Subject: a palletizing robot for our catalogue

We build packing lines for feed, flour and cement plants. Most of our customers still stack sacks and cartons by hand at the end of the line. We want to offer them a four-axis palletizing robot arm of our own, and expect to sell 200 a year.

It must reach 3,200 mm from its column's axis and carry 180 kg, gripper included. The usual job is a quarter turn from the conveyor to a pallet about 2.2 m away, 600 packages an hour, two shifts a day. Packages must stay level all the way and be turned to any heading. Pallets may stand anywhere round the column. Each package should land within 1 mm of the taught place.

The feet must stand on one square metre of concrete. Some halls are upper floors, so the robot may weigh 1,500 kg at most. The supply is three-phase 380 V, 15 kVA, and the controls go in our own floor cabinet. Existing grippers bolt on with six M12 on a 200 mm circle and locate on 12 mm pins, one in the centre and one on that circle. They need air at 6 bar, 24 V and six signals.

The halls are dusty, at 0 to 40 °C, and the plant's own fitters do the greasing. The robot works behind a fence, to ISO 10218-1, and the load must not drop when the power fails.

The robot without its cabinet should cost us no more than €30,000 to make.

We run a general machine shop with welding, sheet metal, painting and assembly. We also buy from the usual forges, moulders, foundries, spring makers, gear cutters and heat treaters, and from dealers in drives and bearings.

The designer's answer:

**What the shoulder has to carry**

The reach sets the proportions. I put the shoulder 350 mm in front of the waist axis and 750 mm up, with a lower arm of 1,250, a forearm of 1,400 and 255 from the wrist pivot to the flange axis. The elbow stops 23° short of straight, so the two arms span 2,597 mm, and 350 + 2,597 + 255 gives 3,202.

At that span the payload puts 180 × 9.81 × 2.6 = 4.6 kN m on the shoulder. With the arm's own weight I estimate 9.2 kN m. A 7.5 kW motor gives 48 N m × 185 × 0.8 = 7.1 kN m through a size 700 reducer, which is good for 7.0 continuously and 17.5 at peak. So either the drive grows or the weight is balanced.

A counterweight 0.6 m behind the shoulder would need 4,300 / (9.81 × 0.6) = 730 kg, half the weight I am allowed. I use springs instead: two nested coils in a barrel behind the shoulder, pulling on a pin behind the arm's hub. Together they give 50 N/mm. With the arm 85° forward they pull 18 kN at a lever of 239 mm, or 4.3 kN m, and leave the drive 4.9. Its worst place is about 45° forward with the forearm level: 9.2 × 2.28 / 2.6 = 8.1, less 2.0 from the springs, leaves 6.1 of its 7.0. With the arm upright the pull passes only 44 mm from the axis, so it does little where little is needed.

The elbow drive could sit in the turret and work the forearm through a crank and rod. At a 0.4 m crank the elbow's 11 kN m peak would put 28 kN through another set of pivots, and every pivot costs placing accuracy. I put the drive at the elbow. It weighs 83 kg and adds 83 × 9.81 × 1.22 = 1.0 kN m at the shoulder, which the springs cover. The elbow itself carries 2.5 kN m from the payload and about 3.7 in all, against 4.4 rated.

**Keeping the package level**

Something must hold the wrist level against (180 + 55) × 9.81 × 0.255 = 0.6 kN m, doubled to 1.2 for acceleration. A pitch motor would do it, but that means another drive of over 20 kg at the far end, another brake and another cabinet axis. Two parallelograms do it with no motor. A rear rod runs from the turret to a triangle on the elbow axis, and a front rod runs from the triangle to a horn on the wrist.

The triangle's short sides are 565 and 463 mm. At the ends of travel the rear parallelogram is still 25° from flat and the front one 17°. The levers are then 241 and 138 mm, so the rods carry about 5 and 8.5 kN. The linkage's six pivots turn on pairs of taper roller bearings. A lock nut sets each pair, so the bearings have no play to spoil the 1 mm.

The rods lie on one side of the arm and the shoulder and elbow motors on the other. That makes the lower arm one-sided. It is a closed box of about 268 × 134 with 10 mm walls, which resists the twist. The shoulder's peak bends it to about 40 MPa, low for ductile iron.

**A full turn with the cables inside**

Pallets all round mean 180° to each side. With the waist motor on the axis, the cables would have to sweep round the outside. I take a hollow reducer, drive it through a 25-tooth pinion and a 108-tooth centre gear, and bring the harness up a fixed tube of 64 mm bore. The loose part of the harness is 1.4 m long, so it twists by about 130° a metre. I order cable made for 180.

For the quarter turn at 2.2 m I estimate an inertia of 1,800 kg m². Reaching 100°/s in one second takes 1,800 × 1.75 = 3.1 kN m, just the continuous rating. Each swing then lasts 1.9 s, which leaves 2.2 s of the 6 s cycle for gripping and for lifting that does not overlap.

A fixed end stop would eat into the full turn. From its middle position the waist turns only 153° either way before a dog under the reducer meets the stop's pads. I therefore let the stop slide 28.5° each way in a greased track, and it holds at 181.5°.

**Iron, aluminium and cores**

At 200 a year and €30,000, sand castings win. Patterns and core boxes pay back at that number, while welded boxes of this shape would need long hours of fitting and stress relief. Base, turret, lower arm, triangle, rods and barrel are ductile iron, which the 1,500 kg allows.

The forearm and wrist are A356 aluminium. A 45 kg forearm with the same walls in iron would gain about 75 kg at 1.6 m, or 1.2 kN m, over a quarter of what the springs take off. Its wall is 13 mm near the elbow and 20 in the slender front half, where the core holes take much of a side.

Pins, caps and covers are turned from bar, and flat covers are laser cut, so neither needs tooling. Four pivots and the wrist share one bearing size, and waist and elbow share one 5.5 kW motor. The flange has a 2 kW motor and 620 N m, enough to bring a centred load of 180 kg with a radius of gyration of 0.6 m to 200°/s in half a second. Motors have spring-applied brakes and multi-turn encoders, safety-rated on the 5.5 and 7.5 kW sizes, and all four reducers are bought cycloidal units with their own main bearings.

**Putting it up and greasing it**

The base's top is a separate ring, so that the reducer's fixed side can be screwed to it from below. The base hangs in a stand while the ring, the stop and the turret with its reducer go on. The cable tube follows from underneath. Next come the shoulder drive and lower arm, the forearm with its drive, the triangle and the wrist.

The balancer is closed in a press. Two jack bolts in its rear wall hold the rod forward while its pin goes in, and are then replaced by plugs. Rods and harness come last. Every hole on the harness's way is 50 mm or more, and the grommets are split, so the motor leads go in with their plugs on.

Lip seals keep dust out of the pivots. Each gear room has a grease inlet on the motor side and an outlet beyond the carrier, so fresh grease flushes the reducer. Amounts and intervals for the plant's fitters are still to be worked out.

**Against the brief**

- Reach: met, 3,202 mm.
- Payload 180 kg: to be tested. By my mass estimates the continuous torque at shoulder and elbow is enough, but the sums have to be repeated with the castings as drawn. The forearm is the weak spot. With the load close to the column, full waist torque stresses its hole edges to an estimated 72 MPa against a fatigue limit of 59, so that is for occasional use only. The controller therefore limits the waist's drive, with the load close in, from its peak of 7.8 kN m to the 3.1 that the quarter turn needs, which brings the edges to about 72 × 3.1 / 7.8 = 29 MPa.
- 600 packages an hour: to be tested. At full reach the robot will be slower. Two shifts are 9,600 cycles a day; the life of springs, bearings and reducers has to be worked out.
- Level packages, any heading, pallets all round: met. Flange and waist each turn 180° both ways.
- Within 1 mm: to be tested.
- Feet on one square metre: met, 0.86 m square. The connector box and its sockets reach 0.54 m behind the axis. Eight M24 bolts hold an overturning moment of about 20 kN m at 2 × 20 / (8 × 0.47) = 10.6 kN each at most; each floor slab has to be checked for that pull.
- Mass: met. My budget is 1,115 kg, but the castings as drawn bring it to about 1,280, 15 percent over that budget and still under 1,500.
- 380 V, 15 kVA: to be tested. The motors add up to 20.5 kW but do not all pull at once; the cycle's peak has to be worked out, and the controller must hold it under 15 kVA.
- Gripper: met but for the centre pin: its hole is only 8 mm deep, and the buyer has yet to give the pin's length; a longer pin needs a deeper hole. Six M12 on 200, both 12 mm holes, an air fitting and an eight-pin socket.
- Dust and 0 to 40 °C: to be tested.
- Load held without power: every motor has a brake; holding to be tested. The shoulder's needs at least 6,100 / 185 = 33 N m, and whether the grippers keep their grip without power is to be asked.
- ISO 10218-1: missed as far as hard stops go. The rest of the standard must be assessed with the cabinet. The waist pads take about 25 J, enough for set-up speed, while a full-speed crash at full reach brings 5.3 kJ. Before release the waist needs stops that absorb all of that, with crushable or hydraulic buffers. Their stroke and the load on the dog, the base ring, the floor bolts and the forearm have to be worked out, and they will cost weight and room. The forearm's upper limit, and its lower one with the arm far forward, have no hard stop. The elbow's pad is smaller than the waist's, yet at 100°/s the payload alone brings it ½ × 180 × (1.4 × 1.75)² = 540 J, and the shoulder's buffers are too small for full speed as well. The angles of both arms therefore have safety-rated limits: a safety controller in the cabinet reads them from the safety-rated encoders of the two motors, and past a limit it takes the drives' torque off and drops the brakes. It allows less speed toward each end, so that the brakes can stop the arm in time; those speeds are to be set by braking tests. At the shoulder's rear buffer the deck reaches an estimated 270 MPa of its 320 yield.
- €30,000: not costed; quotes must settle it before release. The rods instead of a fifth drive, the springs instead of a larger shoulder drive, the sand castings and the shared motors and bearings all serve it.

The waist's full-speed stops are not in the model yet: it still has the 25 J pads.

design.py (build123d, millimetres) builds the pieces and their assembly, and ends with product, the parts list, where each made piece names the folder of its shop programs. Its other words: bodies: what moves as one, the first standing still; joins: how the copies of a body hold; joints: a tree, each at 0 in the pose drawn; stops: copies that meet at the end of a range; loops: pins that close a linkage; couples: gears, screws, belts and cables; followers: pushed along until they touch; springs: their two ends; cables: drawn only; order: each copy with the way it comes from, and how far; show: about six seconds of the product at work; stands: false if it is held, hung or bolted down; mounted: what a wall, door or bench holds; pushed: stays until it is moved on; yearly: how many are made in a year; spec: the ratings, loads, sizes and flows of such a product; drives: what moves each axis; tools: tool points with their payload; unit: two parts of one bought reducer or screw. Part 1 of 5:

FILE: design.py
"""Four-axis palletizing robot: 3200 mm reach, 180 kg payload."""

import functools
import math
from contextlib import contextmanager
from dataclasses import dataclass, field

from build123d import *


# ---- Axes. The arm points along -x. "s" is the distance from the middle plane toward the rod side (-y).
SHOULDER = (-350, 750)  # x and z of J2
LOWER_ARM, FOREARM = 1250, 1400
LEAN, RISE = 10, 3
REAR_CORNER, FRONT_CORNER = (530, 196), (-391, 248)  # the short sides of the two parallelograms
WRIST_REACH, FLANGE_DROP = 255, 156  # from the wrist pivot to the tool face
TRUNNION = (691, -41)  # from J2
LUG = (-43, -238)  # the balancer's pin: along the lower arm, and forward of it
ARM_S = 149  # middle of the lower arm and of the balancer

# ---- Shop sizes
DRAFT, STOCK = 2, 3  # degrees; machining stock on castings
PLAY, PILOT_PLAY, SPIGOT_PLAY = 0.04, 0.1, 0.2  # clearance of a small pilot, of a reducer's, and between two castings
CUP_FIT, PRESS = 0.03, 0.06  # interference of outer rings and of pressed shafts
PIN_FIT, RING_FIT = 0.03, 0.02  # clearance of a pin in its bore, and in a bearing's inner ring
PITCH = {3: 0.5, 4: 0.7, 5: 0.8, 6: 1, 8: 1.25, 10: 1.5, 12: 1.75, 16: 2}
TAP_DRILL = {3: 2.5, 4: 3.3, 5: 4.2, 6: 5, 8: 6.8, 10: 8.5, 12: 10.2, 16: 14}
CLEARANCE = {3: 3.4, 4: 4.5, 5: 5.5, 6: 6.6, 8: 9, 10: 11, 12: 13.5, 16: 17.5}
HEAD = {3: 5.5, 4: 7, 5: 8.5, 6: 10, 8: 13, 10: 16, 12: 18, 16: 24}  # ISO 4762
HEX_KEY = {3: 2.5, 4: 3, 5: 4, 6: 5, 8: 6, 10: 8, 12: 10, 16: 14}
SUNK_HEAD, SUNK_SOCKET = {6: 13.44, 10: 22.4}, {6: (4, 2.5), 10: (6, 4)}  # ISO 10642; its key and depth
TAPER_PLUGS = {10: (1, 8, 5), 16: (1.5, 10, 8)}  # DIN 906: pitch, length and key
DOWEL = (10, 30)
ZERO_PIN = 8
CORD, GROOVE = 3, (4, 2.3)  # O-rings, and their grooves' width and depth
SQUEEZED = 0.8  # a flat gasket, of its free thickness
CENTRE = [(0, 0)]


def polar(radius, angle, about=(0, 0)):
    return (about[0] + radius * math.cos(math.radians(angle)), about[1] + radius * math.sin(math.radians(angle)))


def circle_of(count, radius, first=0, about=(0, 0)):
    return [polar(radius, first + 360 * k / count, about) for k in range(count)]


def groups_of(count, first, pattern):
    """A group of (radius, angle) holes, repeated round the axis."""
    return [polar(r, first + a + 360 * k / count) for k in range(count) for r, a in pattern]


def corners_of(x, y, about=(0, 0)):
    return [(about[0] + i * x, about[1] + j * y) for i, j in ((1, 1), (-1, 1), (-1, -1), (1, -1))]


def plus(a, b):
    return (a[0] + b[0], a[1] + b[1])


ARM_ANGLE = 90 - LEAN
ELBOW = polar(LOWER_ARM, ARM_ANGLE, SHOULDER)
WRIST = polar(FOREARM, 180 - RISE, ELBOW)
ANCHOR, SWING = plus(SHOULDER, REAR_CORNER), plus(SHOULDER, TRUNNION)
LUG_PIN = polar(LUG[1], ARM_ANGLE + 90, polar(LUG[0], ARM_ANGLE, SHOULDER))
BALANCER_ANGLE = math.degrees(math.atan2(SWING[1] - LUG_PIN[1], SWING[0] - LUG_PIN[0]))
DEAD_CENTRE = math.hypot(*TRUNNION) - math.hypot(*LUG)  # pin to trunnion, at its shortest
DRAWN_OUT = math.dist(SWING, LUG_PIN) - DEAD_CENTRE

# ---- Base
FOOT_REACH, FOOT_NECK, FOOT_HALF, FOOT_TOP, FOOT_PAD = 503, 450, 110, 36, 12
FOOT_BOLTS, FOOT_PITCH, FOOT_HOLE, FOOT_DOWEL = 462, 78, 25, 20  # eight M24 floor bolts, and dowels between them
FOOT_ANGLES = (45, 135, 225, 315)
CONE_FOOT, CONE_WAIST, CONE_TOP, BASE_TOP = 326, 280, 257, 203
BASE_WALL, BASE_BORE, BASE_FLANGE = 12, 400, 34
EARTH_LUG, EARTH_LUG_Z = polar(280, -28), 40  # inside the base
BASE_COVER, COVER_SCREWS = (690, 2), circle_of(8, 332, 22.5)
DUCT_END, DUCT_HALF, DUCT_Z = 345, 100, 116
# The scalloped top of the base is a casting of its own, so that the waist reducer can be screwed to it from below
RING_TOP, RING_R = 300, 250
RING_INNER, RING_FLOOR, RING_DOWEL = 208, (220, 246), [polar(217, 10)]
DRAIN_R, DRAIN_ANGLE = 80, 70  # J1's grease leaves under the reducer, and through the ring's flank
SCALLOP_R, SCALLOP_AT, SCALLOP_FLOOR = 25, 243, 228
RING_SCREWS = circle_of(18, 234)
BOX_DEPTH, BOX_HALF, BOX_LIP, BOX_WALL, BOX_FLOOR, BOX_Z = 160, (138, 89), 14, 6, 8, 128
BOX_SCREWS_AT = (0, DUCT_Z - BOX_Z + 6)
BOX_SCREWS = corners_of(90, 46, BOX_SCREWS_AT)
BOX_WINDOW, CLAMP_PLATE = (150, 96), (204, 116, 6)
EARTH_LEAD, EARTH_HOLE, EARTH_HOLE_X = 6, 20, -58
LID_SCREWS = corners_of(BOX_HALF[0] + 4, 60) + corners_of(70, BOX_HALF[1] + 4)
LID, GASKET = 4, 2
DUCT_GASKET = (2 * DUCT_HALF, 140, 3)
SOCKETS, SOCKET_CUT, SOCKET_SCREWS = [(-32, -12), (32, -12)], (35, 82), (16, 51.5)  # size 16B bulkhead housings
AIR_PORT, EARTH_STUD, BULKHEADS = (-95, -30), (-95, 30), (12, 34)
CELLS, HOLDER_PEGS, PEG_HOLE = [(-11, -12), (11, -12)], [(-6, 2.75), (6, 49.23)], 2.64  # two AA holders
BOARD_AT, BOARD_SIZE, BOARD_SCREWS, BOARD_PLUG, STANDOFF = (93, 0), (64, 110), (27, 50), (0, -46), 10

# ---- Turret
SKIRT_R, SKIRT_FOOT, SKIRT_TOP = 228, 303, 392
NECK_R = 176
GEAR_ROOM_R, ROOF = 150, 448
DECK = (464, 484)
RIB_ANGLES = (40, 130, 220, 310)
WAIST_SCREW_R, ACCESS_HOLE, SPOT_FACE = 198, 30, 26
OPEN_SCREWS = [polar(WAIST_SCREW_R, a) for a in (115, 55, 25, 295, 265, 235, 205)]
# No driver gets past the drum or the box, so the waist screws under them go in from below
DOG_ANGLE, DOG_SCREW_ANGLE = 160, 15  # two of them also hold the waist's dog, that far to each side of its middle
DOG_SCREWS = [polar(WAIST_SCREW_R, DOG_ANGLE + way * DOG_SCREW_ANGLE) for way in (-1, 1)]
REAR_SCREWS = [polar(WAIST_SCREW_R, a) for a in (325, 355)]
COVERED_SCREWS = DOG_SCREWS + REAR_SCREWS
ZERO_LUG, ZERO_LUG_R, ZERO_LUG_ANGLE = (40, 50, 34), 238, 50  # for the waist's gauge pin: length, width and height
DRUM_R, DRUM_FACE, DRUM_BACK, DRUM_WALL = 220, 52, 135, 20
LEFT_CHEEK, RIGHT_CHEEK = (307, 335), (-36, -10)  # s of their faces
TRUNNION_D, TRUNNION_BOSS_R, TRUNNION_BOSS = 50, 62, (154, 202)  # faces, from the balancer's middle
ANCHOR_PAD = 345
ANCHOR_SCREWS = [(x, z) for x in (-65, -14) for z in (-204, -258, -312)]  # from the anchor's eye
ANCHOR_DOWELS = [(-40, -231), (-40, -285)]
CONDUIT_HOLE, CONDUIT_D = 54, 36  # the conduits are smooth
CONDUIT_PORT, J2_CABLE_PORT = (-232, 22, 516), (-165, 118, 528)
BUFFER_AT, BUFFER = (-215, -104), (50, 20, 20)  # the lower arm's ear lands on it, 41 degrees back: diameter, height and stud
BUFFER_BOSS, BUFFER_BOSS_AT = (112, 104, 15), (-186, -72)  # under the deck, takes the buffer's load to the neck and the web: length, width and depth
LIFTING_THREAD = (208, 571)

# ---- J1 gearing
MODULE, PINION_TEETH, WHEEL_TEETH, BACKLASH = 2.5, 25, 108, 0.05
J1_MOTOR_AT = (0, MODULE * (PINION_TEETH + WHEEL_TEETH) / 2)
WHEEL_Z, WHEEL_WIDTH, WHEEL_BORE = 404, 26, 110
WHEEL_SCREWS = circle_of(6, 82)
J1_SEAT, J1_PILOT, J1_CARRIER_R, J1_RATIO = 364, 320, 140, 35.61
J1_CARRIER_SCREWS, J1_DOWEL = groups_of(3, 0, [(112, a) for a in (-32, -16, 0, 16, 32)]), [polar(112, 60)]
J1_CASE_DOWEL = [polar(WAIST_SCREW_R, 40)]
TUBE_D, TUBE_BORE, TUBE_FLANGE, TUBE_SCREWS = 86, 64, (130, 10), circle_of(4, 55, 45)
TUBE_FOOT = RING_FLOOR[0] - TUBE_FLANGE[1]
TUBE_BEARING, TUBE_BEARING_Z, TUBE_SEAL = (80, 100, 10), 418, (75, 95, 10)  # 6816
POWER, SIGNAL = 0, 1
# Each lead's diameter and its place in the waist's grommets; those that go on into the arm lie round BUNDLE_AT
BUNDLE_AT = (-13, 0)
ARM_LEADS = {("J3", POWER): (12, (0, 7.5)), ("J3", SIGNAL): (7, (8, -6.5)), ("J4", POWER): (10, (-8.5, -1)), ("J4", SIGNAL): (7, (0.5, -3)),
             "air": (8, (9.5, 2)), "tool": (7, (-4, -9))}
LEADS = {("J1", POWER): (12, (19, 6)), ("J1", SIGNAL): (7, (17, -8)), ("J2", POWER): (14, (4, 19)), ("J2", SIGNAL): (7, (-8, 21.5)),
         **{name: (d, plus(BUNDLE_AT, at)) for name, (d, at) in ARM_LEADS.items()}}

# ---- J1's end stop, in the gap between its reducer and the base ring. Near each end of the full turn a dog under the reducer's flange meets a pad
# on the trailing stop, and takes that along a greased track, whose end holds it just past the controller's limit
WAIST_LIMIT, OVERRUN = 180, 1.5
STOP_RADII, STOP_ROOT, STOP_EDGE = (187, 205), 1.5, 2  # of the dog's tooth and the stop's post; the radius at their roots and at their corners
DOG_FOOT, DOG_TOOTH = (26, 17, 14), 58  # width, degrees to each side and thickness; the tooth's height
TRAIL_FOOT, TRAIL_POST = (36, 14, 14), 43  # likewise; the foot reaches under the reducer's case, which keeps it in the track
TRACK_R, TRACK_FLOOR, TRACK_PLAY, TRACK_ANGLE = 189, 245, 0.6, DOG_ANGLE + 180
WAIST_PAD, WAIST_PAD_SCREWS = (40, 20, 40), [(-10, 0), (10, 0)]  # height, width and thickness
WAIST_PAD_R, WAIST_PAD_ANGLE = 195.5, 12  # its middle, from the middle of the post
TRAIL = WAIST_LIMIT + OVERRUN - (180 - DOG_SCREW_ANGLE - WAIST_PAD_ANGLE)  # the stop's travel to each side


@dataclass(frozen=True)
class Motor:
    """An AC servo with brake and encoder; the flange's face is z = 0 and the shaft points to -z."""
    square: float
    spigot: float
    bolt_circle: float
    screw: int
    flange: float
    shaft: tuple  # diameter, length
    key: tuple  # width, height, length
    stack: float
    brake: tuple  # diameter, length
    encoder: tuple

    @property
    def holes(self):
        return circle_of(4, self.bolt_circle / 2, 45)


MOTOR_55 = Motor(180, 114.3, 200, 12, 18, (35, 79), (10, 8, 50), 160, (164, 45), (112, 45))  # J1 and J3
MOTOR_75 = Motor(180, 114.3, 200, 12, 18, (35, 79), (10, 8, 50), 200, (164, 45), (112, 45))  # J2
MOTOR_20 = Motor(130, 110, 145, 8, 14, (22, 55), (6, 6, 32), 96, (118, 36), (84, 28))  # J4
POWER_SOCKET, SIGNAL_SOCKET, SOCKET_OUT, SOCKET_REACH, PLUG_LENGTH = 28, 20, 22, 32, 44


@dataclass(frozen=True)
class Reducer:
    """A cycloidal reducer; its case bears on the housing at z = 0 and the carrier's face is at z = out."""
    flange_r: float
    flange: float
    pilot: float
    depth: float
    carrier: float
    out: float
    case_screw: int
    case_holes: list = field(hash=False)
    case_dowel: list = field(hash=False)
    zero: tuple  # the gauge pin's hole in the case: radius, angle and diameter
    out_screw: int = 16
    out_holes: list = field(hash=False, default=None)
    dowel: list = field(hash=False, default=None)
    motor_face: float = 147  # behind z = 0
    hub: float = 60  # the input gear's, where its seal runs
    seal: tuple = (60, 80, 8)
    ratio: float = 1
    nose_r: float = 0  # the case beyond its flange


J2 = Reducer(202, 25, 320, 100, 280, 32, 12, circle_of(16, 181), [polar(181, 11.25)], (154, 210, ZERO_PIN),
             16, groups_of(3, 60, [(118, -19.5), (118, -6.5), (118, 6.5), (118, 19.5), (88, -9), (88, 9)]), [(106, 0)], ratio=185)
J3 = Reducer(175, 19, 280, 95, 250, 26, 10, circle_of(16, 158), [polar(158, 11.25)], (136, 90, ZERO_PIN),
             16, groups_of(3, 0, [(92, -18), (92, 0), (92, 18)]), [polar(106, 60)], ratio=171)
J4 = Reducer(110, 23, 176, 12, 156, 75, 8, circle_of(12, 101, 15), [polar(101, 180)], (100, 0, 12),
             10, groups_of(3, 0, [(60, -19), (60, 0), (60, 19)]), [polar(56, 60)], 48, 35, (35, 52, 7), 81, 92)
PILOT_DEPTH = 4  # of a carrier in its link


@dataclass(frozen=True)
class Pivot:
    """Two taper roller bearings, back to back on the shoulders of a boss, between a seal cover and a cap.
    Their inner rings slide on the pin, so that its lock nut sets the preload."""
    boss_r: float
    boss: float  # length
    bearing: tuple  # bore, outside, width, inner ring's width, outer ring's width
    seal: tuple
    nut: tuple  # outside, thickness
    cover: float
    cap: tuple  # flange, dome diameter, height in all
    screw: int
    screw_r: float
    seat: float  # depth
    spigot: float = 5

    @property
    def holes(self):
        return circle_of(6, self.screw_r)

    @property
    def bore(self):
        return self.bearing[1] - CUP_FIT

    @property
    def shoulder(self):
        return self.bearing[1] - 10

    @property
    def inset(self):
        """From the boss's face to the back of the inner ring."""
        return self.seat - self.bearing[2]


SMALL = Pivot(55, 80, (35, 72, 18.25, 17, 15), (45, 62, 7), (52, 8), 8, (10, 72, 19), 6, 45, 26)  # 30207, KM7
LARGE = Pivot(76, 96, (50, 90, 21.75, 20, 17), (60, 80, 8), (70, 11), 10, (14, 100, 44), 8, 63, 30)  # 30210, KM10
WRIST_SEAL, WRIST_SEAT = (50, 72, 8), 34  # the wrist's pair of 30207 lies in the forearm's tip
ROLLER_BEARING = (35, 72, 28)  # BS2-2207-2RS, sealed and self-aligning, in the balancer's eye and at its trunnions
CIRCLIP, CIRCLIP_GROOVE = 2.5, (75, 2.65)  # DIN 472, keeps the eye's bearing on its shoulder: thickness; the groove's diameter and width
EYE_R, EYE_WIDTH, EYE_GAP = 52, 42, 12  # a rod's eye, and its distance from the boss
PIN_HEAD, PIN_SCREWS = (90, 6), circle_of(6, 35, 30)

# ---- Lower arm: x along it, y forward, z = s. Rows: x, y0, y1, z0, z1, corner radius
ARM_INNER, ARM_OUTER = 80, 218
ARM_WALL, ARM_ROOM = 10, (196, 1092)
ARM_ROWS = [(x, -half, half, 84, ARM_OUTER, r)
            for x, half, r in ((50, 176, 30), (120, 163, 38), (200, 151, 42), (350, 143, 42), (850, 134, 42), (1000, 132, 42), (1100, 134, 40), (1170, 143, 36),
                               (1230, 150, 30))]
ARM_CREASE, HEAD_TIP = 985, 178
HUB_R, HUB_OPENING, HUB_FLOOR, HUB_RIB_TOP, HUB_EYE_R = 190, 173, 122, 182, 62
HEAD_R, HEAD_RECESS, HEAD_FLOOR, SPARE_THREAD = 168, 146, 125, (167.7, 133)
EAR_R, EAR_GAP = 50, 66
ARM_PLUGS, ARM_PADS = (367, 865), (273, 936)
PLUG_D, SMALL_PLUG_D = 70, 50
HATCH_AT, HATCH, HATCH_SCREWS = 470, (200, 110, 3), (88, 43)
HUB_PORT_S, HEAD_PORT, HEAD_PORT_S = 174, 1050, 143
PORT_PAD, PORT_FACE, FITTING_SCREWS = (104, 64), -137, [(-40, 0), (40, 0)]
HEAD_DRAIN = (50, 300, 102)  # J3's grease leaves past the carrier, and through the head's rim: radius, angle and s
# The elbow's stop, in the gap between the two arms: a lug on each, and a pad that they meet on 1.5 degrees past the controller's limit
FOLD_R, FOLD_ANGLE, FOLD_LUG, FOLD_PAD, FOLD_SCREWS = 227, -23.5, (50, 40), (50, 24, 20), [(-15, 0), (15, 0)]
PAD_BACK = 8  # a stop pad's steel, under its screws' heads
STUB_FLANGE_D, STUB_FLANGE_TOP = 220, 162
STUB_PILOT, STUB_HEAD, STUB_SEAT = 60, (76, 8), 64

# ---- Forearm: x toward the wrist, y up, z toward the motor
FORE_ROWS = [(90, -160, 152, -54, 116, 30), (160, -138, 122, -54, 108, 36), (230, -116, 99, -54, 98, 38), (320, -106, 90, -54, 90, 38),
             (470, -93, 86, -53, 79, 38), (820, -52, 86, -50, 59, 34),
             (1090, -23, 88, -48, 50, 32), (1200, -22, 80, -48, 48, 32), (1300, -33, 60, -48, 48, 30), (1400, -44, 42, -48, 48, 28)]
FORE_WALL, FORE_ROOM = 13, (200, 1335)
SLENDER_FROM, SLENDER_WALL = 820, 20  # the wall swells inward where the shank is slender and its holes take most of a side
POST_AT, POST = (-134, 0), (22, 237, 19)  # carries the end of the elbow conduit: diameter, height and stud
HOLDER_REACH, HOLDER_ANGLE, HOLDER = 100, -75, (30, 6)  # from the post to the conduit; width and thickness
ELBOW_DRUM_R, ELBOW_FACE, ELBOW_BACK, ELBOW_WALL = 192, 58, 128, 17
TIP_R, TIP_HALF = 52, 60
FORE_PLUGS = ((289, -7, PLUG_D), (865, 20, SMALL_PLUG_D))  # x, y, diameter
BELLY_PLUGS, TIP_PORT = (352, 682, 996), (1296, 13.5, SMALL_PLUG_D)  # the port is on the motor side
TIP_PORT_R = 40  # a boss as high as the tip's stiffens the port's edge
LIFTING_PAD = (36, 5)  # for an eye bolt, on top of the drum: diameter and height
LIFTING_DEPTH, LIFTING_BOSS = 24, 162  # the thread takes a DIN 580 M12, and ends in a boss that reaches in to that radius

# ---- Triangle and rods
TRIANGLE_S, CORNER_S, TRIANGLE_HUB_S = (222, 266), 188, 184
TOP_BAR, SIDE_BAR, STRUT_BAR, RIM = 56, 52, 46, 9
ROD_DEPTH, ROD_WIDTH, WEB = 54, 34, 12
FRONT_ROD_S, REAR_ROD_S = CORNER_S - EYE_GAP - EYE_WIDTH / 2, CORNER_S + SMALL.boss + EYE_GAP + EYE_WIDTH / 2
ANCHOR_S, ANCHOR_PLATE = REAR_ROD_S + EYE_WIDTH / 2 + EYE_GAP, 36
HORN_S = FRONT_ROD_S - EYE_WIDTH / 2 - EYE_GAP

# ---- Wrist: on J4 at the height of its pivot, axes as the robot's
WRIST_HALF, WRIST_NOSE, WRIST_Z = 131, -21, (-47, 3)
WRIST_BOSS, FORK_ROOT = (64, 134), 168
J4_SEAT, J4_RING_R = -62, 117
HORN = (WRIST_REACH + FRONT_CORNER[0], FRONT_CORNER[1])
HORN_ROWS = [(-8, (-56, -125), (-145, -39), (-128, 74), 18), (52, (-58, -123), (-140, -49), (-140, 42), 18), (112, (-60, -121), (-136, -61), (-149, 6), 19),
             (172, (-66, -119), (-137, -80), (-157, -34), 23), (226, (-96, -116), (-148, -96), (-165, -56), 32)]  # z, three points of the outside, wall
WRIST_WINDOW, STRUT_LEAN = [(-62, 186, 12), (232, 1, 9)], 2.3
DISC_D, DISC = 250, 22
# Six M12 on a 200 circle. The face is flat, so a gripper centres on the reamed hole in the middle and is clocked by the one on that circle.
TOOL_HOLES, TOOL_DOWEL = circle_of(6, 100, 30), [polar(*J4.zero[:2])]
DISC_DRAIN = (16, 300, 9.5)  # J4's grease leaves past the carrier, and through the disc's rim: radius, angle and z

# ---- Balancer: along its axis from the trunnions toward the rear
BARREL_R, BARREL_BORE, BARREL_BAND, BARREL_FRONT, BARREL_REAR, BARREL_END_WALL = 116, 210, 122, -304, 385, 24
FRONT_PLATE, PLATE_HALF, PLATE_R, BARREL_FLANGE = 34, 128, 148, 26
PLATE_SCREWS = groups_of(4, 45, [(133, -14), (133, 0), (133, 14)])
BARREL_BOSS_R, BARREL_BOSS, BARREL_LIFT = 54, 150, (36, 132, -250)  # the last is a boss for an eye bolt: diameter, top and z
BARREL_EYE_BOLT = (10, 18)  # the thread and its length, for a DIN 580 M10
BARREL_SEAT = BARREL_BOSS - ROLLER_BEARING[2]
JACK_THREADS = circle_of(2, 75)  # two M16 bolts in them push the spring plate forward, to free the rod's pin; in service they are plugged
PULL_ROD_D, PULL_ROD_BORE, PULL_ROD, EYE_REACH, PISTON = 60, 37, 733, 70, 24
ROD_FIT = 0.08  # ground under size, so that it is f7 with its chrome
ROD_START = EYE_REACH - DEAD_CENTRE - DRAWN_OUT
PISTON_AT = ROD_START + PULL_ROD - PISTON
GLAND_D, GLAND_SCREWS, REAR_CAP_D, REAR_CAP_SCREWS = 80, circle_of(6, 52), 110, circle_of(4, 44, 45)
GUIDE_D, GUIDE_LENGTH = 35, 310
GUIDE_SCREW = (10, 30)  # holds the bar square to its cap under the weight of the rod, the plate and the springs
PLATE_SPIGOT, PLATE_HUB, SPRING_STEP, SPRING_HUBS = 6, 14, 8, (110, 154)
SPRING_FITTED = PISTON_AT - BARREL_FRONT - PLATE_SPIGOT
# The shoulder's forward stop: a sleeve and a buffer ring on the rod, which meet the front plate 1.5 degrees past the controller's limit
STOP_SLEEVE, STOP_RING = (61, 95, 294), (59, 95, 40)
# Together 50 N/mm: 6.4 kN with the arm upright and 18.1 kN at 85 degrees forward, where they take 4.3 of the shoulder's 9.2 kN m.
# The coils keep EN 13906's gaps, and each spring is too short for its diameter to buckle, so the inner one stays clear of the outer without a guide.
# Wire, outside diameter, active coils and free length
OUTER_SPRING, INNER_SPRING = (22, 200, 13, 790), (16, 146, 15.5, 680)


# ---- Machined features. A side's plane has its z pointing out of the metal; the pieces and their programs both read these.

@dataclass
class Seat:
    """A round face, recess or bore from top down to floor. core: the diameter that is already open. boss: the core stands as a spigot."""
    d: float
    floor: float
    top: float
    at: list = field(default_factory=lambda: CENTRE)
    core: float = 0
    lead: float = 0  # lead-in chamfer; a seat that has one is a fit
    boss: bool = False
    note: str = "face"


@dataclass
class SpotFaces(Seat):
    """Seats for screw heads, which a flat drill of that reach cuts in one plunge."""
    reach: float = 0


@dataclass
class Flat:
    """A rectangle with the cutter's round corners, faced from top down to floor; rim: it is open in the middle."""
    size: tuple
    floor: float
    top: float
    at: list = field(default_factory=lambda: CENTRE)
    note: str = "pad"
    rim: bool = False


@dataclass
class Slots:
    """Curved pockets on a circle about the origin, each sweeping so many degrees to both sides of its angle; reach: of a cutter of their own."""
    width: float
    floor: float
    top: float
    radius: float
    angles: tuple
    sweep: float
    note: str = "screw pockets"
    reach: float = 0
    at = CENTRE


@dataclass
class Groove:
    """For a circlip, in a bore that is already finished."""
    d: float
    floor: float
    top: float
    at: list = field(default_factory=lambda: CENTRE)


@dataclass
class Holes:
    """Drilled to full diameter for depth; tap is the thread and thread its length; sink is a countersink's diameter."""
    d: float
    top: float
    depth: float
    at: list
    tap: float = 0
    thread: float = 0
    pitch: float = 0
    sink: float = 0
    ream: bool = False
    point: float = 140


@dataclass
class Side:
    name: str
    plane: Plane
    cuts: list


def tapped(m, top, thread, at, pitch=0):
    return Holes(m - pitch if pitch else TAP_DRILL[m], top, thread + 2 * (pitch or PITCH[m]), at, m, thread, pitch or PITCH[m])


def through(m, top, length, at, sunk=False):
    return Holes(CLEARANCE[m], top, length + 1, at, sink=SUNK_HEAD[m] if sunk else 0)


def doweled(top, depth, at, d=DOWEL[0]):
    return Holes(d, top, depth, at, ream=True)


def plugged(m, top, depth, at):
    """A passage whose mouth takes a taper plug."""
    return Holes(m - TAPER_PLUGS[m][0], top, depth, at, m, min(TAPER_PLUGS[m][1] + 4, depth), TAPER_PLUGS[m][0], point=118)


def radial(angle, about=(0, 0)):
    """A side that faces outward from the z axis; its y is the piece's z."""
    return Plane((*about, 0), (*polar(1, angle + 90), 0), (*polar(1, angle), 0))


UP, DOWN = Plane.XY, Plane((0, 0, 0), (1, 0, 0), (0, 0, -1))
LEFT, RIGHT = Plane.XZ, Plane((0, 0, 0), (1, 0, 0), (0, 1, 0))
REARWARD = Plane.YZ


def flipped(points):
    """The same places, seen from the other side."""
    return [(x, -y) for x, y in points]


def rod_of(d, z0, z1, at=(0, 0)):
    return Solid.make_cylinder(d / 2, z1 - z0, Plane((*at, z0)))


def cone_of(d0, d1, z0, z1, at=(0, 0)):
    return Solid.make_cone(d0 / 2, d1 / 2, z1 - z0, Plane((*at, z0)))


def spun(points):
    """A solid of revolution about z, from (radius, z) corners."""
    return Solid.revolve(Face(Wire.make_polygon([(r, 0, z) for r, z in points])), 360, Axis.Z)


def cutter(cut):
    """What one feature takes away at the origin."""
    if isinstance(cut, Flat):
        return prism(oblong(*cut.size, 10), cut.floor, cut.top + 1)
    if isinstance(cut, Slots):
        return Compound([prism(SlotArc(CenterArc((0, 0), cut.radius, angle - cut.sweep, 2 * cut.sweep), cut.width).face(), cut.floor, cut.top + 1)
                         for angle in cut.angles])
    if isinstance(cut, Groove):
        return rod_of(cut.d, cut.floor, cut.top)
    r, above = cut.d / 2, cut.top + 0.5
    if isinstance(cut, Seat):
        inner = cut.core / 2 if cut.boss else 0
        mouth = [(r, cut.top - cut.lead), (r + cut.lead + 0.5, above)] if cut.lead else [(r, above)]
        return spun([(inner, cut.floor), (r, cut.floor), *mouth, (inner, above)])
    bottom, wall = cut.top - cut.depth, [(r, above)]
    if cut.tap:
        wall = [(r, cut.top - cut.thread), (cut.tap / 2, cut.top - cut.thread), (cut.tap / 2, above)]
    if cut.sink:
        wall = [(r, cut.top - cut.sink / 2 + r), (cut.sink / 2 + 0.5, above)]
    if cut.ream:  # the reamer stops short of the drill's point
        wall, r = [(r - 0.15, bottom + 0.5), (r, bottom + 0.5), (r, above)], r - 0.15
    return spun([(0, bottom - r / math.tan(math.radians(cut.point / 2))), (r, bottom), *wall, (0, above)])


def machined(blank, sides):
    tools = [[tool.moved(side.plane.location * Pos(*spot)) for cut in side.cuts for tool in cutter(cut).solids() for spot in cut.at] for side in sides]
    with BuildPart() as piece:
        add(blank)
        for of_one_side in tools:
            add(of_one_side, mode=Mode.SUBTRACT)
    return piece.part


# ---- Turned pieces: steps of (diameter, z where it ends), from z = start; a third number is that step's chamfer, a fourth its length

@dataclass
class Turned:
    start: float
    outside: list
    inside: list = ()  # diameter 0 where it is solid
    grooves: list = ()  # diameter, from, to
    threads: list = ()  # male, diameter, pitch, from, to
    sides: list = ()
    edge: float = 0.6

    def contour(self, inner=False):
        """(radius, z) from the start to the far end, with every outer corner chamfered."""
        steps, way = (self.inside, -1) if inner else (self.outside, 1)
        points, z = [], self.start
        for k, (d, end, *own) in enumerate(steps):
            edge, length = (own[0], own[-1]) if own else (self.edge, self.edge)
            for at, other, into in ((z, k - 1, 1), (end, k + 1, -1)):
                rise = (d - steps[other][0]) * way / 2 if 0 <= other < len(steps) else edge
                c = min(edge, rise) if d and rise > 0 else 0
                points += [(d / 2 - way * c, at), (d / 2, at + into * c * length / edge)][::into] if c else [(d / 2, at)]
            z = end
        return [p for k, p in enumerate(points) if not k or math.dist(p, points[k - 1]) > 1e-6]


def turned(sizes):
    with BuildPart() as piece:
        add(spun([(0, sizes.start), *sizes.contour(), (0, sizes.outside[-1][1])]))
        if sizes.inside:
            bore = [p for p in sizes.contour(inner=True) if p[0]]
            add(spun([(0, bore[0][1]), *bore, (0, bore[-1][1])]), mode=Mode.SUBTRACT)
        for d, z0, z1 in sizes.grooves:
            add(spun([(d / 2, z0), (d, z0), (d, z1), (d / 2, z1)]), mode=Mode.SUBTRACT)
    return machined(piece.part, sizes.sides)


# ---- Cast forms. Where two of them meet, the pattern-maker's fillet is left out, and in the grease rooms it is drawn as a chamfer

def outline(*corners):
    """A face through (x, y) or (x, y, radius) corners; a negative radius is a chamfer."""
    with BuildSketch() as sketch:
        with BuildLine():
            Polyline(*[c[:2] for c in corners], close=True)
        make_face()
        for x, y, radius in (c for c in corners if len(c) > 2):
            (fillet if radius > 0 else chamfer)(sketch.vertices().sort_by_distance((x, y, 0))[0], abs(radius))
    face = sketch.face()
    return face if face.normal_at().Z > 0 else -face


def oblong(length, width, radius, at=(0, 0)):
    return outline(*[(*c, radius) for c in corners_of(length / 2, width / 2, at)])


def drafted(face, z0, z1, draft=DRAFT):
    """The face at z0, drawn to z1 with draft; a negative draft widens it."""
    with BuildPart() as prism:
        extrude(face, amount=abs(z1 - z0), taper=draft)
    solid = prism.solid()
    return (solid if (solid.center().Z > 0) == (z1 > z0) else solid.mirror(Plane.XY)).moved(Pos(0, 0, z0))


def slab(face, z0, z1, parting=None, draft=DRAFT):
    """Drafted both ways from the parting."""
    parting = (z0 + z1) / 2 if parting is None else parting
    return drafted(face, parting, z0, draft).fuse(drafted(face, parting, z1, draft))


def prism(face, z0, z1, plane=Plane.XY):
    return Solid.extrude(face.moved(Pos(0, 0, z0)), (0, 0, z1 - z0)).moved(plane.location)


def revolved(*corners, at=(0, 0)):
    """A body about z through (radius, z) or (radius, z, corner radius)."""
    return Solid.revolve(outline(*corners).moved(Plane.XZ.location), 360, Axis.Z).moved(Pos(*at))


def boss(r, z0, z1, parting, at=(0, 0), edge=5):
    """A round boss with rounded rims, drafted away from the parting."""
    wide = min(max(parting, z0), z1)
    radius = lambda z: r - abs(z - wide) * math.tan(math.radians(DRAFT - 0.5))
    return revolved((0, z0), (radius(z0), z0, edge), *([(r, wide)] if z0 + 2 * edge < wide < z1 - 2 * edge else []), (radius(z1), z1, edge), (0, z1), at=at)


def row_at(rows, x):
    """The section at x, on curves that pass through the rows and never overshoot them."""
    k = max(i for i in range(len(rows) - 1) if rows[i][0] <= x)
    rate = lambda i, j: (rows[i + 1][j] - rows[i][j]) / (rows[i + 1][0] - rows[i][0])

    def slope(i, j):
        p, q = rate(max(i - 1, 0), j), rate(min(i, len(rows) - 2), j)
        return 2 * p * q / (p + q) if p * q > 0 else 0

    h = rows[k + 1][0] - rows[k][0]
    t = (x - rows[k][0]) / h
    return [(1 + 2 * t) * (1 - t) ** 2 * rows[k][j] + t * (1 - t) ** 2 * h * slope(k, j) + t * t * (3 - 2 * t) * rows[k + 1][j]
            + t * t * (t - 1) * h * slope(k + 1, j) for j in range(1, 6)]


def lofted(rows, parting, wall=0, span=None, count=20):
    """A limb along x with rounded corners and drafted flanks; with wall, the room inside it."""
    x0, x1 = span or (rows[0][0], rows[-1][0])
    lean, sections = math.tan(math.radians(DRAFT)), []
    for x in (x0 + (x1 - x0) * k / (count - 1) for k in range(count)):
        y0, y1, z0, z1, r = (v + wall * way for v, way in zip(row_at(rows, x), (1, -1, 1, -1, -1)))
        quarters = []
        for y, z, i, j in ((y1, z1, 1, 1), (y0, z1, -1, 1), (y0, z0, -1, -1), (y1, z0, 1, -1)):
            cy, cz = y - i * (r + lean * abs(z - j * r - parting)), z - j * r
            points = [(x, y, parting), *[(x, cy + i * r * math.cos(a), cz + j * r * math.sin(a)) for a in (lean, math.pi / 4, math.pi / 2)]]
            quarters.append(points if i == j else points[::-1])
        edges = []
        for rising, falling in (quarters[:2], quarters[2:]):
            edges += [Edge.make_line(*rising[:2]), Edge.make_three_point_arc(*rising[1:]), Edge.make_line(rising[3], falling[0]),
                      Edge.make_three_point_arc(*falling[:3]), Edge.make_line(*falling[2:])]
        sections.append(Wire(edges))
    return Solid.make_loft(sections)


def bar(a, b, depth):
    """The outline of a straight bar from a to b."""
    angle = math.degrees(math.atan2(b[1] - a[1], b[0] - a[0]))
    return [polar(depth / 2, angle + turn, end) for end, turn in ((a, -90), (b, -90), (b, 90), (a, 90))]


def between(a, b, distance):
    """The point that distance from a toward b."""
    return tuple(p + (q - p) * distance / math.dist(a, b) for p, q in zip(a, b))


def panels(a, b, depth, z1, parting):
    """The two sunk panels that leave a bar from a to b with an I-section."""
    face = outline(*[(*c, 8) for c in bar(a, b, depth - 2 * RIM + 1)])
    sunk = drafted(face, z1 + 1, parting + WEB / 2)
    sunk = sunk.fillet(4, sunk.edges().group_by(Axis.Z)[0])
    return [sunk, sunk.mirror(Plane.XY.offset(parting))]


# ---- Base

@functools.cache
def base_skin():
    foot = [(FOOT_NECK, -FOOT_HALF, 30), (FOOT_REACH, -FOOT_HALF, 8), (FOOT_REACH, FOOT_HALF, 8), (FOOT_NECK, FOOT_HALF, 30)]
    plate = outline(*[(*polar(y, a + 90, polar(x, a)), r) for a in FOOT_ANGLES for x, y, r in foot])
    with BuildPart() as skin:
        add(drafted(plate, FOOT_PAD, FOOT_TOP))
        for angle in FOOT_ANGLES:
            add(drafted(oblong(76, 2 * FOOT_HALF - 8, 8, (FOOT_BOLTS, 0)), FOOT_PAD + 1, -STOCK).rotate(Axis.Z, angle))
        with BuildSketch(Plane.XZ):
            with BuildLine():
                Polyline((CONE_TOP, BASE_TOP + STOCK), (0, BASE_TOP + STOCK), (0, FOOT_PAD), (CONE_FOOT + 22, FOOT_PAD), (CONE_FOOT + 22, FOOT_TOP - 0.5))
                cone = ThreePointArc((CONE_TOP, BASE_TOP + STOCK), (CONE_WAIST, 120), (CONE_FOOT - 3, FOOT_TOP + 10))
                TangentArc(cone @ 1, (CONE_FOOT + 22, FOOT_TOP - 0.5), tangent=cone % 1)
            make_face()
        revolve(axis=Axis.Z)
        add(prism(oblong(2 * DUCT_HALF, 2 * (BASE_TOP - DUCT_Z) - 10, 12, (0, DUCT_Z - 5)), 200, DUCT_END, REARWARD))
    return skin.part


def base_room():
    under = BASE_TOP - BASE_FLANGE
    room = revolved((0, 0), (CONE_FOOT - BASE_WALL, 0), (CONE_FOOT - BASE_WALL - 2, FOOT_TOP, 20), (CONE_WAIST - BASE_WALL - 1, 118, 150),
                    (CONE_TOP - 4, under, 10), (BASE_BORE / 2 - STOCK, under, 5),
                    (BASE_BORE / 2 - STOCK, BASE_TOP + 5), (0, BASE_TOP + 5))
    lug = drafted(oblong(70, 26, 12, (math.hypot(*EARTH_LUG) + 22, 0)), EARTH_LUG_Z - STOCK, under, -DRAFT)
    return room - lug.rotate(Axis.Z, math.degrees(math.atan2(*EARTH_LUG[::-1])))


def duct_room():
    return prism(oblong(*BOX_WINDOW, 15, (0, DUCT_Z)), 200, DUCT_END + 1, REARWARD)


@functools.cache
def base_casting():
    return base_skin() - [base_room(), duct_room()]


FOOT_HOLES = [polar(side * FOOT_PITCH, a + 90, polar(FOOT_BOLTS, a)) for a in FOOT_ANGLES for side in (-1, 1)]
FOOT_DOWELS = [polar(FOOT_BOLTS, a) for a in FOOT_ANGLES]
BASE_SIDES = [
    Side("underside", DOWN, [Seat(2 * FOOT_HALF + 10, 0, STOCK, FOOT_DOWELS, note="foot pads"), tapped(5, -FOOT_PAD, 14, COVER_SCREWS),
                             Seat(56, -EARTH_LUG_Z, STOCK - EARTH_LUG_Z, flipped([EARTH_LUG]), note="bare face of the earth lug"),
                             tapped(8, -EARTH_LUG_Z, 16, flipped([EARTH_LUG]))]),
    Side("top", UP, [Seat(2 * CONE_TOP + 6, BASE_TOP, BASE_TOP + STOCK, core=BASE_BORE - 2 * STOCK),
                     Seat(BASE_BORE, BASE_TOP - 8, BASE_TOP, core=BASE_BORE - 2 * STOCK, lead=1, note="pilot for the ring"),
                     Holes(FOOT_HOLE, FOOT_TOP, FOOT_TOP + 1, FOOT_HOLES), tapped(12, BASE_TOP, 25, RING_SCREWS),
                     doweled(FOOT_TOP, FOOT_TOP + 2, FOOT_DOWELS, FOOT_DOWEL), doweled(BASE_TOP, 17, RING_DOWEL)]),
    Side("duct", REARWARD, [tapped(8, DUCT_END, 16, [(y, z + BOX_Z) for y, z in BOX_SCREWS])])]


def make_base():
    return machined(base_casting(), BASE_SIDES)


def make_base_cover():
    with BuildPart() as cover:
        with BuildSketch():
            Circle(BASE_COVER[0] / 2)
            with Locations(*COVER_SCREWS):
                Circle(CLEARANCE[5] / 2, mode=Mode.SUBTRACT)
        extrude(amount=BASE_COVER[1])
    return cover.part


@functools.cache
def base_ring_casting():
    under, floor = RING_FLOOR[0] - STOCK, RING_FLOOR[1] + PILOT_DEPTH + STOCK
    spigot = BASE_TOP - 5
    with BuildPart() as casting:
        add(revolved((38, under), (BASE_BORE / 2 - 16, under, 6), (BASE_BORE / 2 - 13, spigot - STOCK), (CONE_TOP, spigot - STOCK), (RING_R, RING_TOP, 5),
                     (RING_INNER + 2, RING_TOP, 3), (RING_INNER, floor, 8), (40, floor)))
        add([cone_of(2 * SCALLOP_R - 3, 2 * SCALLOP_R + 2, SCALLOP_FLOOR, RING_TOP + 1, spot) for spot in circle_of(len(RING_SCREWS), SCALLOP_AT)],
            mode=Mode.SUBTRACT)
    return casting.part


DRAIN_Z, DRAIN_MOUTH = sum(RING_FLOOR) / 2, CONE_TOP - 2
BASE_RING_SIDES = [
    Side("underside", DOWN, [Seat(2 * CONE_TOP + 6, 5 - BASE_TOP, 5 + STOCK - BASE_TOP, core=BASE_BORE - 32),
                             Seat(2 * CONE_TOP + 6, -BASE_TOP, 5 - BASE_TOP, core=BASE_BORE - SPIGOT_PLAY, boss=True, note="face and spigot"),
                             doweled(-BASE_TOP, 17, flipped(RING_DOWEL))]),
    Side("top", UP, [Seat(2 * J1_CARRIER_R + 40, RING_FLOOR[1] + PILOT_DEPTH, RING_FLOOR[1] + PILOT_DEPTH + STOCK, core=76),
                     Seat(2 * J1_CARRIER_R, RING_FLOOR[1], RING_FLOOR[1] + PILOT_DEPTH, core=76, lead=1, note="seat of the carrier"),
                     Seat(TUBE_D, RING_FLOOR[0] - STOCK - 1, RING_FLOOR[1], core=76, lead=0.5, note="bore for the cable tube"),
                     Seat(20, BASE_TOP + 13, SCALLOP_FLOOR, RING_SCREWS, note="counterbores"), through(12, BASE_TOP + 13, 13, RING_SCREWS),
                     Slots(TRAIL_FOOT[0] + TRACK_PLAY, TRACK_FLOOR, TRACK_FLOOR + TRAIL_FOOT[2] + 2, TRACK_R, (TRACK_ANGLE,), TRAIL_FOOT[1] + TRAIL,
                           "track for the trailing stop", RING_TOP - TRACK_FLOOR + 7),
                     through(16, RING_FLOOR[1], RING_FLOOR[1] - RING_FLOOR[0], J1_CARRIER_SCREWS), doweled(RING_FLOOR[1], 17, J1_DOWEL),
                     doweled(RING_TOP, 16, [polar(ZERO_LUG_R, ZERO_LUG_ANGLE)], ZERO_PIN), Holes(12, RING_FLOOR[1], 15, [polar(DRAIN_R, DRAIN_ANGLE)])]),
    Side("floor's underside", DOWN, [Seat(256, -RING_FLOOR[0], STOCK - RING_FLOOR[0], core=TUBE_D, note="face for the screws and the cable tube"),
                                     Seat(TUBE_D, -RING_FLOOR[0] - 2, -RING_FLOOR[0], core=TUBE_D, lead=1.5), tapped(6, -RING_FLOOR[0], 14, TUBE_SCREWS)]),
    Side("drain", radial(DRAIN_ANGLE), [plugged(16, DRAIN_MOUTH, DRAIN_MOUTH - DRAIN_R + 8, [(0, DRAIN_Z)])])]


def make_base_ring():
    return machined(base_ring_casting(), BASE_RING_SIDES)


@functools.cache
def connector_box_casting():
    wide, high = (2 * half for half in BOX_HALF)
    with BuildPart() as casting:
        add(drafted(oblong(wide, high, 18), BOX_DEPTH - 8, 0))
        add(drafted(oblong(wide + 2 * BOX_LIP, high + 2 * BOX_LIP, 16), BOX_DEPTH + STOCK, BOX_DEPTH - 12))
        add(drafted(oblong(wide - 2 * BOX_WALL, high - 2 * BOX_WALL, 14), BOX_DEPTH + STOCK, BOX_FLOOR), mode=Mode.SUBTRACT)
        add(drafted(oblong(*BOX_WINDOW, 15, (0, DUCT_Z - BOX_Z)), BOX_FLOOR + 1, -1), mode=Mode.SUBTRACT)
    return casting.part


BOX_SIDES = [Side("lid side", UP, [Flat((2 * (BOX_HALF[0] + BOX_LIP + 2), 2 * (BOX_HALF[1] + BOX_LIP + 2)), BOX_DEPTH, BOX_DEPTH + STOCK, note="gasket face",
                                        rim=True), tapped(5, BOX_DEPTH, 14, LID_SCREWS), through(8, BOX_FLOOR, BOX_FLOOR, BOX_SCREWS)])]


def make_connector_box():
    return machined(connector_box_casting(), BOX_SIDES)


def lid_outline():
    return oblong(2 * (BOX_HALF[0] + BOX_LIP), 2 * (BOX_HALF[1] + BOX_LIP), 16)


SOCKET_HOLES = [spot for at in SOCKETS for spot in corners_of(*SOCKET_SCREWS, at)]
BOARD_HOLES = corners_of(*BOARD_SCREWS, BOARD_AT)
LID_SIDES = [Side("outside", UP, [tapped(4, LID, LID + 2, SOCKET_HOLES), tapped(3, LID, LID + 2, BOARD_HOLES), tapped(8, LID, LID + 3, [EARTH_STUD]),
                                  tapped(16, LID, LID + 3, [AIR_PORT], 1.5)])]


def connector_plate_blank():
    with BuildPart() as plate:
        with BuildSketch():
            add(lid_outline())
            with Locations(*LID_SCREWS):
                Circle(CLEARANCE[5] / 2, mode=Mode.SUBTRACT)
            with Locations(*SOCKETS):
                RectangleRounded(*SOCKET_CUT, 2, mode=Mode.SUBTRACT)
        extrude(amount=LID)
    return plate.part


def make_connector_plate():
    return machined(connector_plate_blank(), LID_SIDES)

def make_plate_gasket():
    with BuildPart() as gasket:
        with BuildSketch():
            add(lid_outline())
            RectangleRounded(2 * (BOX_HALF[0] - BOX_WALL), 2 * (BOX_HALF[1] - BOX_WALL), 14, mode=Mode.SUBTRACT)
            with Locations(*LID_SCREWS):
                Circle(CLEARANCE[5] / 2, mode=Mode.SUBTRACT)
        extrude(amount=GASKET)
    return gasket.part


def make_duct_gasket():
    with BuildPart() as gasket:
        with BuildSketch():
            with Locations((0, DUCT_Z - BOX_Z)):
                RectangleRounded(*DUCT_GASKET[:2], 8)
                RectangleRounded(*BOX_WINDOW, 15, mode=Mode.SUBTRACT)
            with Locations(*BOX_SCREWS):
                Circle(CLEARANCE[8] / 2, mode=Mode.SUBTRACT)
        extrude(amount=DUCT_GASKET[2])
    return gasket.part


def make_clamp_plate():
    """Holds the harness's fixed grommet in the duct's mouth, and the earth lead's beside it."""
    with BuildPart() as plate:
        with BuildSketch():
            with Locations(BOX_SCREWS_AT):
                RectangleRounded(*CLAMP_PLATE[:2], 10)
            with Locations((0, DUCT_Z - BOX_Z)):
                Circle(TUBE_BORE / 2, mode=Mode.SUBTRACT)
                with Locations((EARTH_HOLE_X, 0)):
                    Circle(EARTH_HOLE / 2, mode=Mode.SUBTRACT)
            with Locations(*BOX_SCREWS):
                Circle(CLEARANCE[8] / 2, mode=Mode.SUBTRACT)
        extrude(amount=CLAMP_PLATE[2])
    return plate.part


def make_battery_board():
    with BuildPart() as board:
        with BuildSketch():
            Rectangle(*BOARD_SIZE)
            with Locations(*corners_of(*BOARD_SCREWS)):
                Circle(1.6, mode=Mode.SUBTRACT)
            with Locations(*CELLS), Locations(*HOLDER_PEGS):
                Circle(PEG_HOLE / 2, mode=Mode.SUBTRACT)
        extrude(amount=1.6)
    return board.part


# ---- Turret

def drum_room(r, wall, face, back, reducer):
    """The core of a joint's drum, about z toward the reducer: the grease room behind the flange, and the motor's recess behind the wall."""
    seat, bore, inner = face - reducer.motor_face, reducer.pilot / 2 - STOCK, r - wall
    return [revolved((0, face + 5), (bore, face + 5), (bore, face - 16), (bore + 6, face - 22), (bore + 6, face - 36, -2), (inner, face - 36, -5),
                     (inner, seat + 28, -6), (reducer.hub / 2, seat + 28), (reducer.hub / 2, seat - 5), (0, seat - 5)),
            revolved((0, seat - STOCK), (inner - 8, seat - STOCK, 8), (inner - 5, -back - 1), (0, -back - 1))]


def motor_seat(motor, z, seal, at=(0, 0)):
    """Spigot bore, seal seat and screw holes behind a motor's face at z."""
    return [Seat(seal[0] + 6, z - 40, z, [at], core=seal[0], note="way for the input gear"),
            Seat(motor.spigot, z - 6, z, [at], core=seal[0] + 6, lead=1, note="motor pilot"),
            Seat(seal[1], z - 10 - seal[2], z - 6, [at], core=seal[0] + 6, lead=1, note="seal seat"),
            tapped(motor.screw, z, 1.5 * motor.screw + 2, [plus(at, spot) for spot in motor.holes])]


def grease_ports(z, at):
    return tapped(10, z, 12, at, 1), Holes(5, z - 12, 26, at)


# Outlines of the turret, as (x, y) or (x, z) corners; a third number rounds that corner.
DECK_OUTLINE = [(-244, -126, 22), (-244, 136, 20), (-166, 196, 40), (-104, 270, 20), (104, 270, 20), (148, 128, 60), (214, 52, 20), (214, -sum(LEFT_CHEEK) / 2),
                (-24, -sum(LEFT_CHEEK) / 2), (-70, -262, 80), (-176, -150, 100)]
CHEEK_BACK = [(216, DECK[0] - 2, 30), (296, 500, 40), (388, 640, 60), (394, SWING[1])]
LEFT_OUTLINE = [(-30, DECK[0] - 2, 8), *CHEEK_BACK, (*plus(SWING, (0, 52)), 20), (230, SWING[1] + 40, 40), (200, 776, 8), (66, 776, 8), (70, 630, 50), (14, 556, 50),
                (-30, DECK[1] + 8, 20)]
LEFT_PANEL = [(70, 530, 14), (236, 540, 14), (262, 586, 14), (110, 586, 14)]
RIGHT_OUTLINE = [(96, DECK[0] - 2), *CHEEK_BACK, (*plus(SWING, (0, 54)), 20), (20, 800, 200), (-180, 860), (-180, 612), (96, 612, 50)]
RIGHT_WINDOWS = [(64, 120, (-88, 728)), (56, 64, (150, 712))]  # width, height, middle
TIE_BOX = [(100, DECK[0] + 8), (100, DECK[1] - 4), (150, 519, 40), (222, 546, 40), (310, 532, 10), (288, 503, 30), (212, DECK[0] + 3)]
TIE_ROOM = [(132, DECK[1], 3), (156, 507, 20), (223, 533, 30), (288, 522, 3), (276, 510), (218, DECK[1], 20)]
TIE_HOLES, TIE_HOLE = [(244, -70), (244, -228)], 36  # its core stands in them
CHEEK_BLEND, ROOT, PANEL_DEPTH = 60, 10, 10
PEDESTAL_WEB, WEB_WALL = [(-242, DECK[0] + 2), (-250, 520, 60), (-330, 560), (-150, 720), (-126, 560, 100), (-108, DECK[0] + 2)], 24
PEDESTAL_FRONT = [(-240, DECK[0] + 4), (-248, 520), (-274, 548), (-236, 570), (-222, 520), (-222, DECK[0] + 4)]
WEBS = (DRUM_FACE - 6 - WEB_WALL, 6 - DRUM_BACK)  # s where each begins
FLARE_ROWS = [(-200, 12, 124, 600, 890, 24), (-120, 12, 74, 620, 836, 20), (-50, 12, 50, 636, 808, 14), (60, 12, 34, 650, 784, 8)]
RIB_REACH, RIB_WALL, PINION_BOSS = (186, 238, 220, 262), 20, 116
PAD_SIZE, PAD_AT = (124, 168), plus(ANCHOR, (-42, -257))


def waisted(wall):
    """Corners from inside the skirt to inside the deck, for a wall that is drafted from its middle and blends into both."""
    foot = wall + ROOT
    return [(foot, SKIRT_TOP - 2), (foot, SKIRT_TOP), (wall + 1, SKIRT_TOP, ROOT - 2), (wall, (SKIRT_TOP + DECK[0]) / 2), (wall + 1, DECK[0], ROOT - 2),
            (foot, DECK[0]), (foot, DECK[0] + 2)]


def cove(s, way, radius, x0, x1):
    """The blend between the deck and the face of a wall at s, which looks that way."""
    inside, out, top = -s + 2 * way, -s - way * (radius + 1), DECK[1] + radius + 1
    return prism(outline((inside, DECK[1] - 2), (out, DECK[1] - 2), (out, DECK[1]), (-s, DECK[1], radius), (-s, top), (inside, top)), x0, x1, REARWARD)


@functools.cache
def turret_rooms():
    """J1's gear room, its pinion's, the inside of the box, the drum's two rooms and the trunnions' bores"""
    gears = revolved((0, SKIRT_FOOT - 5), (215, SKIRT_FOOT - 5), (213.5, J1_SEAT - STOCK), (J1_PILOT / 2 - STOCK, J1_SEAT - STOCK),
                     (J1_PILOT / 2 - STOCK - 0.5, 384), (GEAR_ROOM_R + 1, 396), (GEAR_ROOM_R - 1, ROOF + 10, -5), (66, ROOF + 10, -3),
                     (62, ROOF - STOCK), (TUBE_BORE / 2 - STOCK, ROOF - STOCK), (TUBE_BORE / 2 - STOCK - 1, DECK[1] + 1), (0, DECK[1] + 1))
    pinion = revolved((0, 380), (41, 380, -4), (41, ROOF + 4, -3), (35, ROOF + 4), (35, J1_FACE + 5), (0, J1_FACE + 5), at=J1_MOTOR_AT)
    box = prism(outline(*TIE_ROOM), RIGHT_CHEEK[1] + 4, LEFT_CHEEK[0] - 4, LEFT).fuse(*[cone_of(TIE_HOLE - 2, TIE_HOLE, DECK[0], 510, at) for at in TIE_HOLES])
    drum = [room.moved(LEFT.location * Pos(*SHOULDER)) for room in drum_room(DRUM_R, DRUM_WALL + 2, DRUM_FACE, DRUM_BACK, J2)]
    bores = [rod_of(TRUNNION_D - 2 * STOCK, *sorted(ARM_S + way * v for v in (TRUNNION_BOSS[0] - 1, TRUNNION_BOSS[1] + 5)), SWING).moved(LEFT.location)
             for way in (1, -1)]
    return [gears, pinion, box, *drum, *bores]


@functools.cache
def turret_skin():
    with BuildPart() as skin:
        # the skirt with its zero lug, the neck, the deck on four ribs with the boss under its buffer, and the pad for the J1 motor
        add(revolved((0, SKIRT_FOOT - STOCK), (SKIRT_R + 1, SKIRT_FOOT - STOCK), (SKIRT_R - 1, SKIRT_TOP, 3), *waisted(NECK_R - 1)[2:], (0, DECK[0] + 2)))
        add(drafted(oblong(*ZERO_LUG[:2], 8, (ZERO_LUG_R, 0)), SKIRT_FOOT - STOCK, SKIRT_FOOT + ZERO_LUG[2]).rotate(Axis.Z, ZERO_LUG_ANGLE))
        add(drafted(outline(*DECK_OUTLINE), *DECK[::-1]))
        add(drafted(oblong(*BUFFER_BOSS[:2], 20, BUFFER_BOSS_AT), DECK[0] + 1, DECK[0] - BUFFER_BOSS[2], 30))
        flank = waisted(RIB_WALL / 2 - 1)
        section = prism(outline(*flank, *[(-y, *rest) for y, *rest in flank[::-1]]), 160, max(RIB_REACH), REARWARD)
        for angle, reach in zip(RIB_ANGLES, RIB_REACH):
            side = outline((160, SKIRT_TOP - 2), (SKIRT_R - 6, SKIRT_TOP - 2), (SKIRT_R - 6, SKIRT_TOP + 16), (reach, DECK[0] + 2), (160, DECK[0] + 2))
            add((section & prism(side, -RIB_WALL, RIB_WALL, LEFT)).rotate(Axis.Z, angle))
        add(revolved((0, SKIRT_TOP - 2), (PINION_BOSS / 2, SKIRT_TOP - 2), *waisted(PINION_BOSS / 2 - 1)[3:], (0, DECK[0] + 2), at=J1_MOTOR_AT))
        add(drafted(oblong(MOTOR_55.square, MOTOR_55.square, 16, J1_MOTOR_AT), DECK[0] + 2, J1_FACE + STOCK))
        # the cheeks, the box that ties them together against the balancer's pull, and the pad for the anchor
        left, right = sum(LEFT_CHEEK) / 2, CONDUIT_PORT[1]
        toe = LEFT_CHEEK[0] - CHEEK_BLEND - 1
        flank = outline((-LEFT_CHEEK[1], SKIRT_TOP), (-LEFT_CHEEK[0], SKIRT_TOP), (-LEFT_CHEEK[0], DECK[1] - 6), (-toe, DECK[1] - 6), (-toe, DECK[1]),
                        (-LEFT_CHEEK[0], DECK[1], CHEEK_BLEND), (-LEFT_CHEEK[0], ANCHOR[1]), (-LEFT_CHEEK[1], ANCHOR[1]))
        add(slab(outline(*LEFT_OUTLINE), toe - 1, LEFT_CHEEK[1] + 1, left).moved(LEFT.location) & prism(flank, -SKIRT_R, 2 * SKIRT_R, REARWARD))
        add(slab(outline(*RIGHT_OUTLINE), *RIGHT_CHEEK, -right).moved(LEFT.location))
        add([cove(s, way, ROOT, RIGHT_OUTLINE[0][0] + 1, 200) for s, way in zip(RIGHT_CHEEK, (-1, 1))])
        add(slab(outline(*TIE_BOX), RIGHT_CHEEK[1] - 2, LEFT_CHEEK[0] + 2, ARM_S, -1).moved(LEFT.location))
        add(drafted(oblong(*PAD_SIZE, 10, PAD_AT), left, ANCHOR_PAD + STOCK).moved(LEFT.location))
        for way, middle in ((1, left), (-1, -right)):
            faces = sorted(ARM_S + way * v for v in (TRUNNION_BOSS[0], TRUNNION_BOSS[1] + STOCK))
            add(boss(TRUNNION_BOSS_R, *faces, middle, SWING).moved(LEFT.location))
        # the drum on its pedestal, and the flare that runs from it into the right cheek
        for s0 in WEBS:
            add(slab(outline(*PEDESTAL_WEB), s0, s0 + WEB_WALL).moved(LEFT.location))
            add([cove(s, way, ROOT, -222, -116) for s, way in ((s0, -1), (s0 + WEB_WALL, 1)) if s > WEBS[1]])
        add(slab(outline(*PEDESTAL_FRONT), WEBS[1] + 2, WEBS[0] + WEB_WALL - 2, -right, 1).moved(LEFT.location))
        add(Solid.make_loft([oblong(y1 - y0, z1 - z0, r, ((y0 + y1) / 2, (z0 + z1) / 2)).outer_wire().moved(REARWARD.offset(x).location)
                             for x, y0, y1, z0, z1, r in FLARE_ROWS]))
        add(boss(DRUM_R, -DRUM_BACK, DRUM_FACE + STOCK, DRUM_FACE, SHOULDER, 8).moved(LEFT.location))
        add([slab(oblong(w, h, w / 2 - 1, at), -100, 0, -right, -DRAFT).moved(LEFT.location) for w, h, at in RIGHT_WINDOWS], mode=Mode.SUBTRACT)
        add(drafted(outline(*LEFT_PANEL), LEFT_CHEEK[1] + 1, LEFT_CHEEK[1] - PANEL_DEPTH, 15).moved(LEFT.location), mode=Mode.SUBTRACT)
        # the ways for the cables, and for the waist screws and their driver
        add([cone_of(ACCESS_HOLE + 1, ACCESS_HOLE, DECK[0] - BUFFER_BOSS[2] - 1, J1_FACE + 5, at) for at in OPEN_SCREWS], mode=Mode.SUBTRACT)
        add(rod_of(CONDUIT_HOLE, -300, -210, CONDUIT_PORT[1:]).moved(REARWARD.location), mode=Mode.SUBTRACT)
        add(rod_of(CONDUIT_HOLE, -DRUM_BACK, WEBS[1] + WEB_WALL + ROOT, J2_CABLE_PORT[::2]).moved(LEFT.location), mode=Mode.SUBTRACT)
    return skin.part


@functools.cache
def turret_casting():
    return turret_skin() - turret_rooms()


J1_FACE, J1_SEAL = DECK[1] + 2, (70, 90, 10)
J1_INLET, SPOT_FLOOR = (-60, -112), SKIRT_TOP - 2
DRUM_PORTS = [polar(146, 90), polar(146, 270)]


def trunnion_cuts(face, at):
    return [Seat(2 * TRUNNION_BOSS_R + 4, face, face + STOCK, [at], core=TRUNNION_D - 2 * STOCK),
            Seat(TRUNNION_D, face - 49, face, [at], core=TRUNNION_D - 2 * STOCK, lead=1, note="trunnion bore"),
            tapped(6, face, 16, [plus(at, spot) for spot in PIN_SCREWS])]
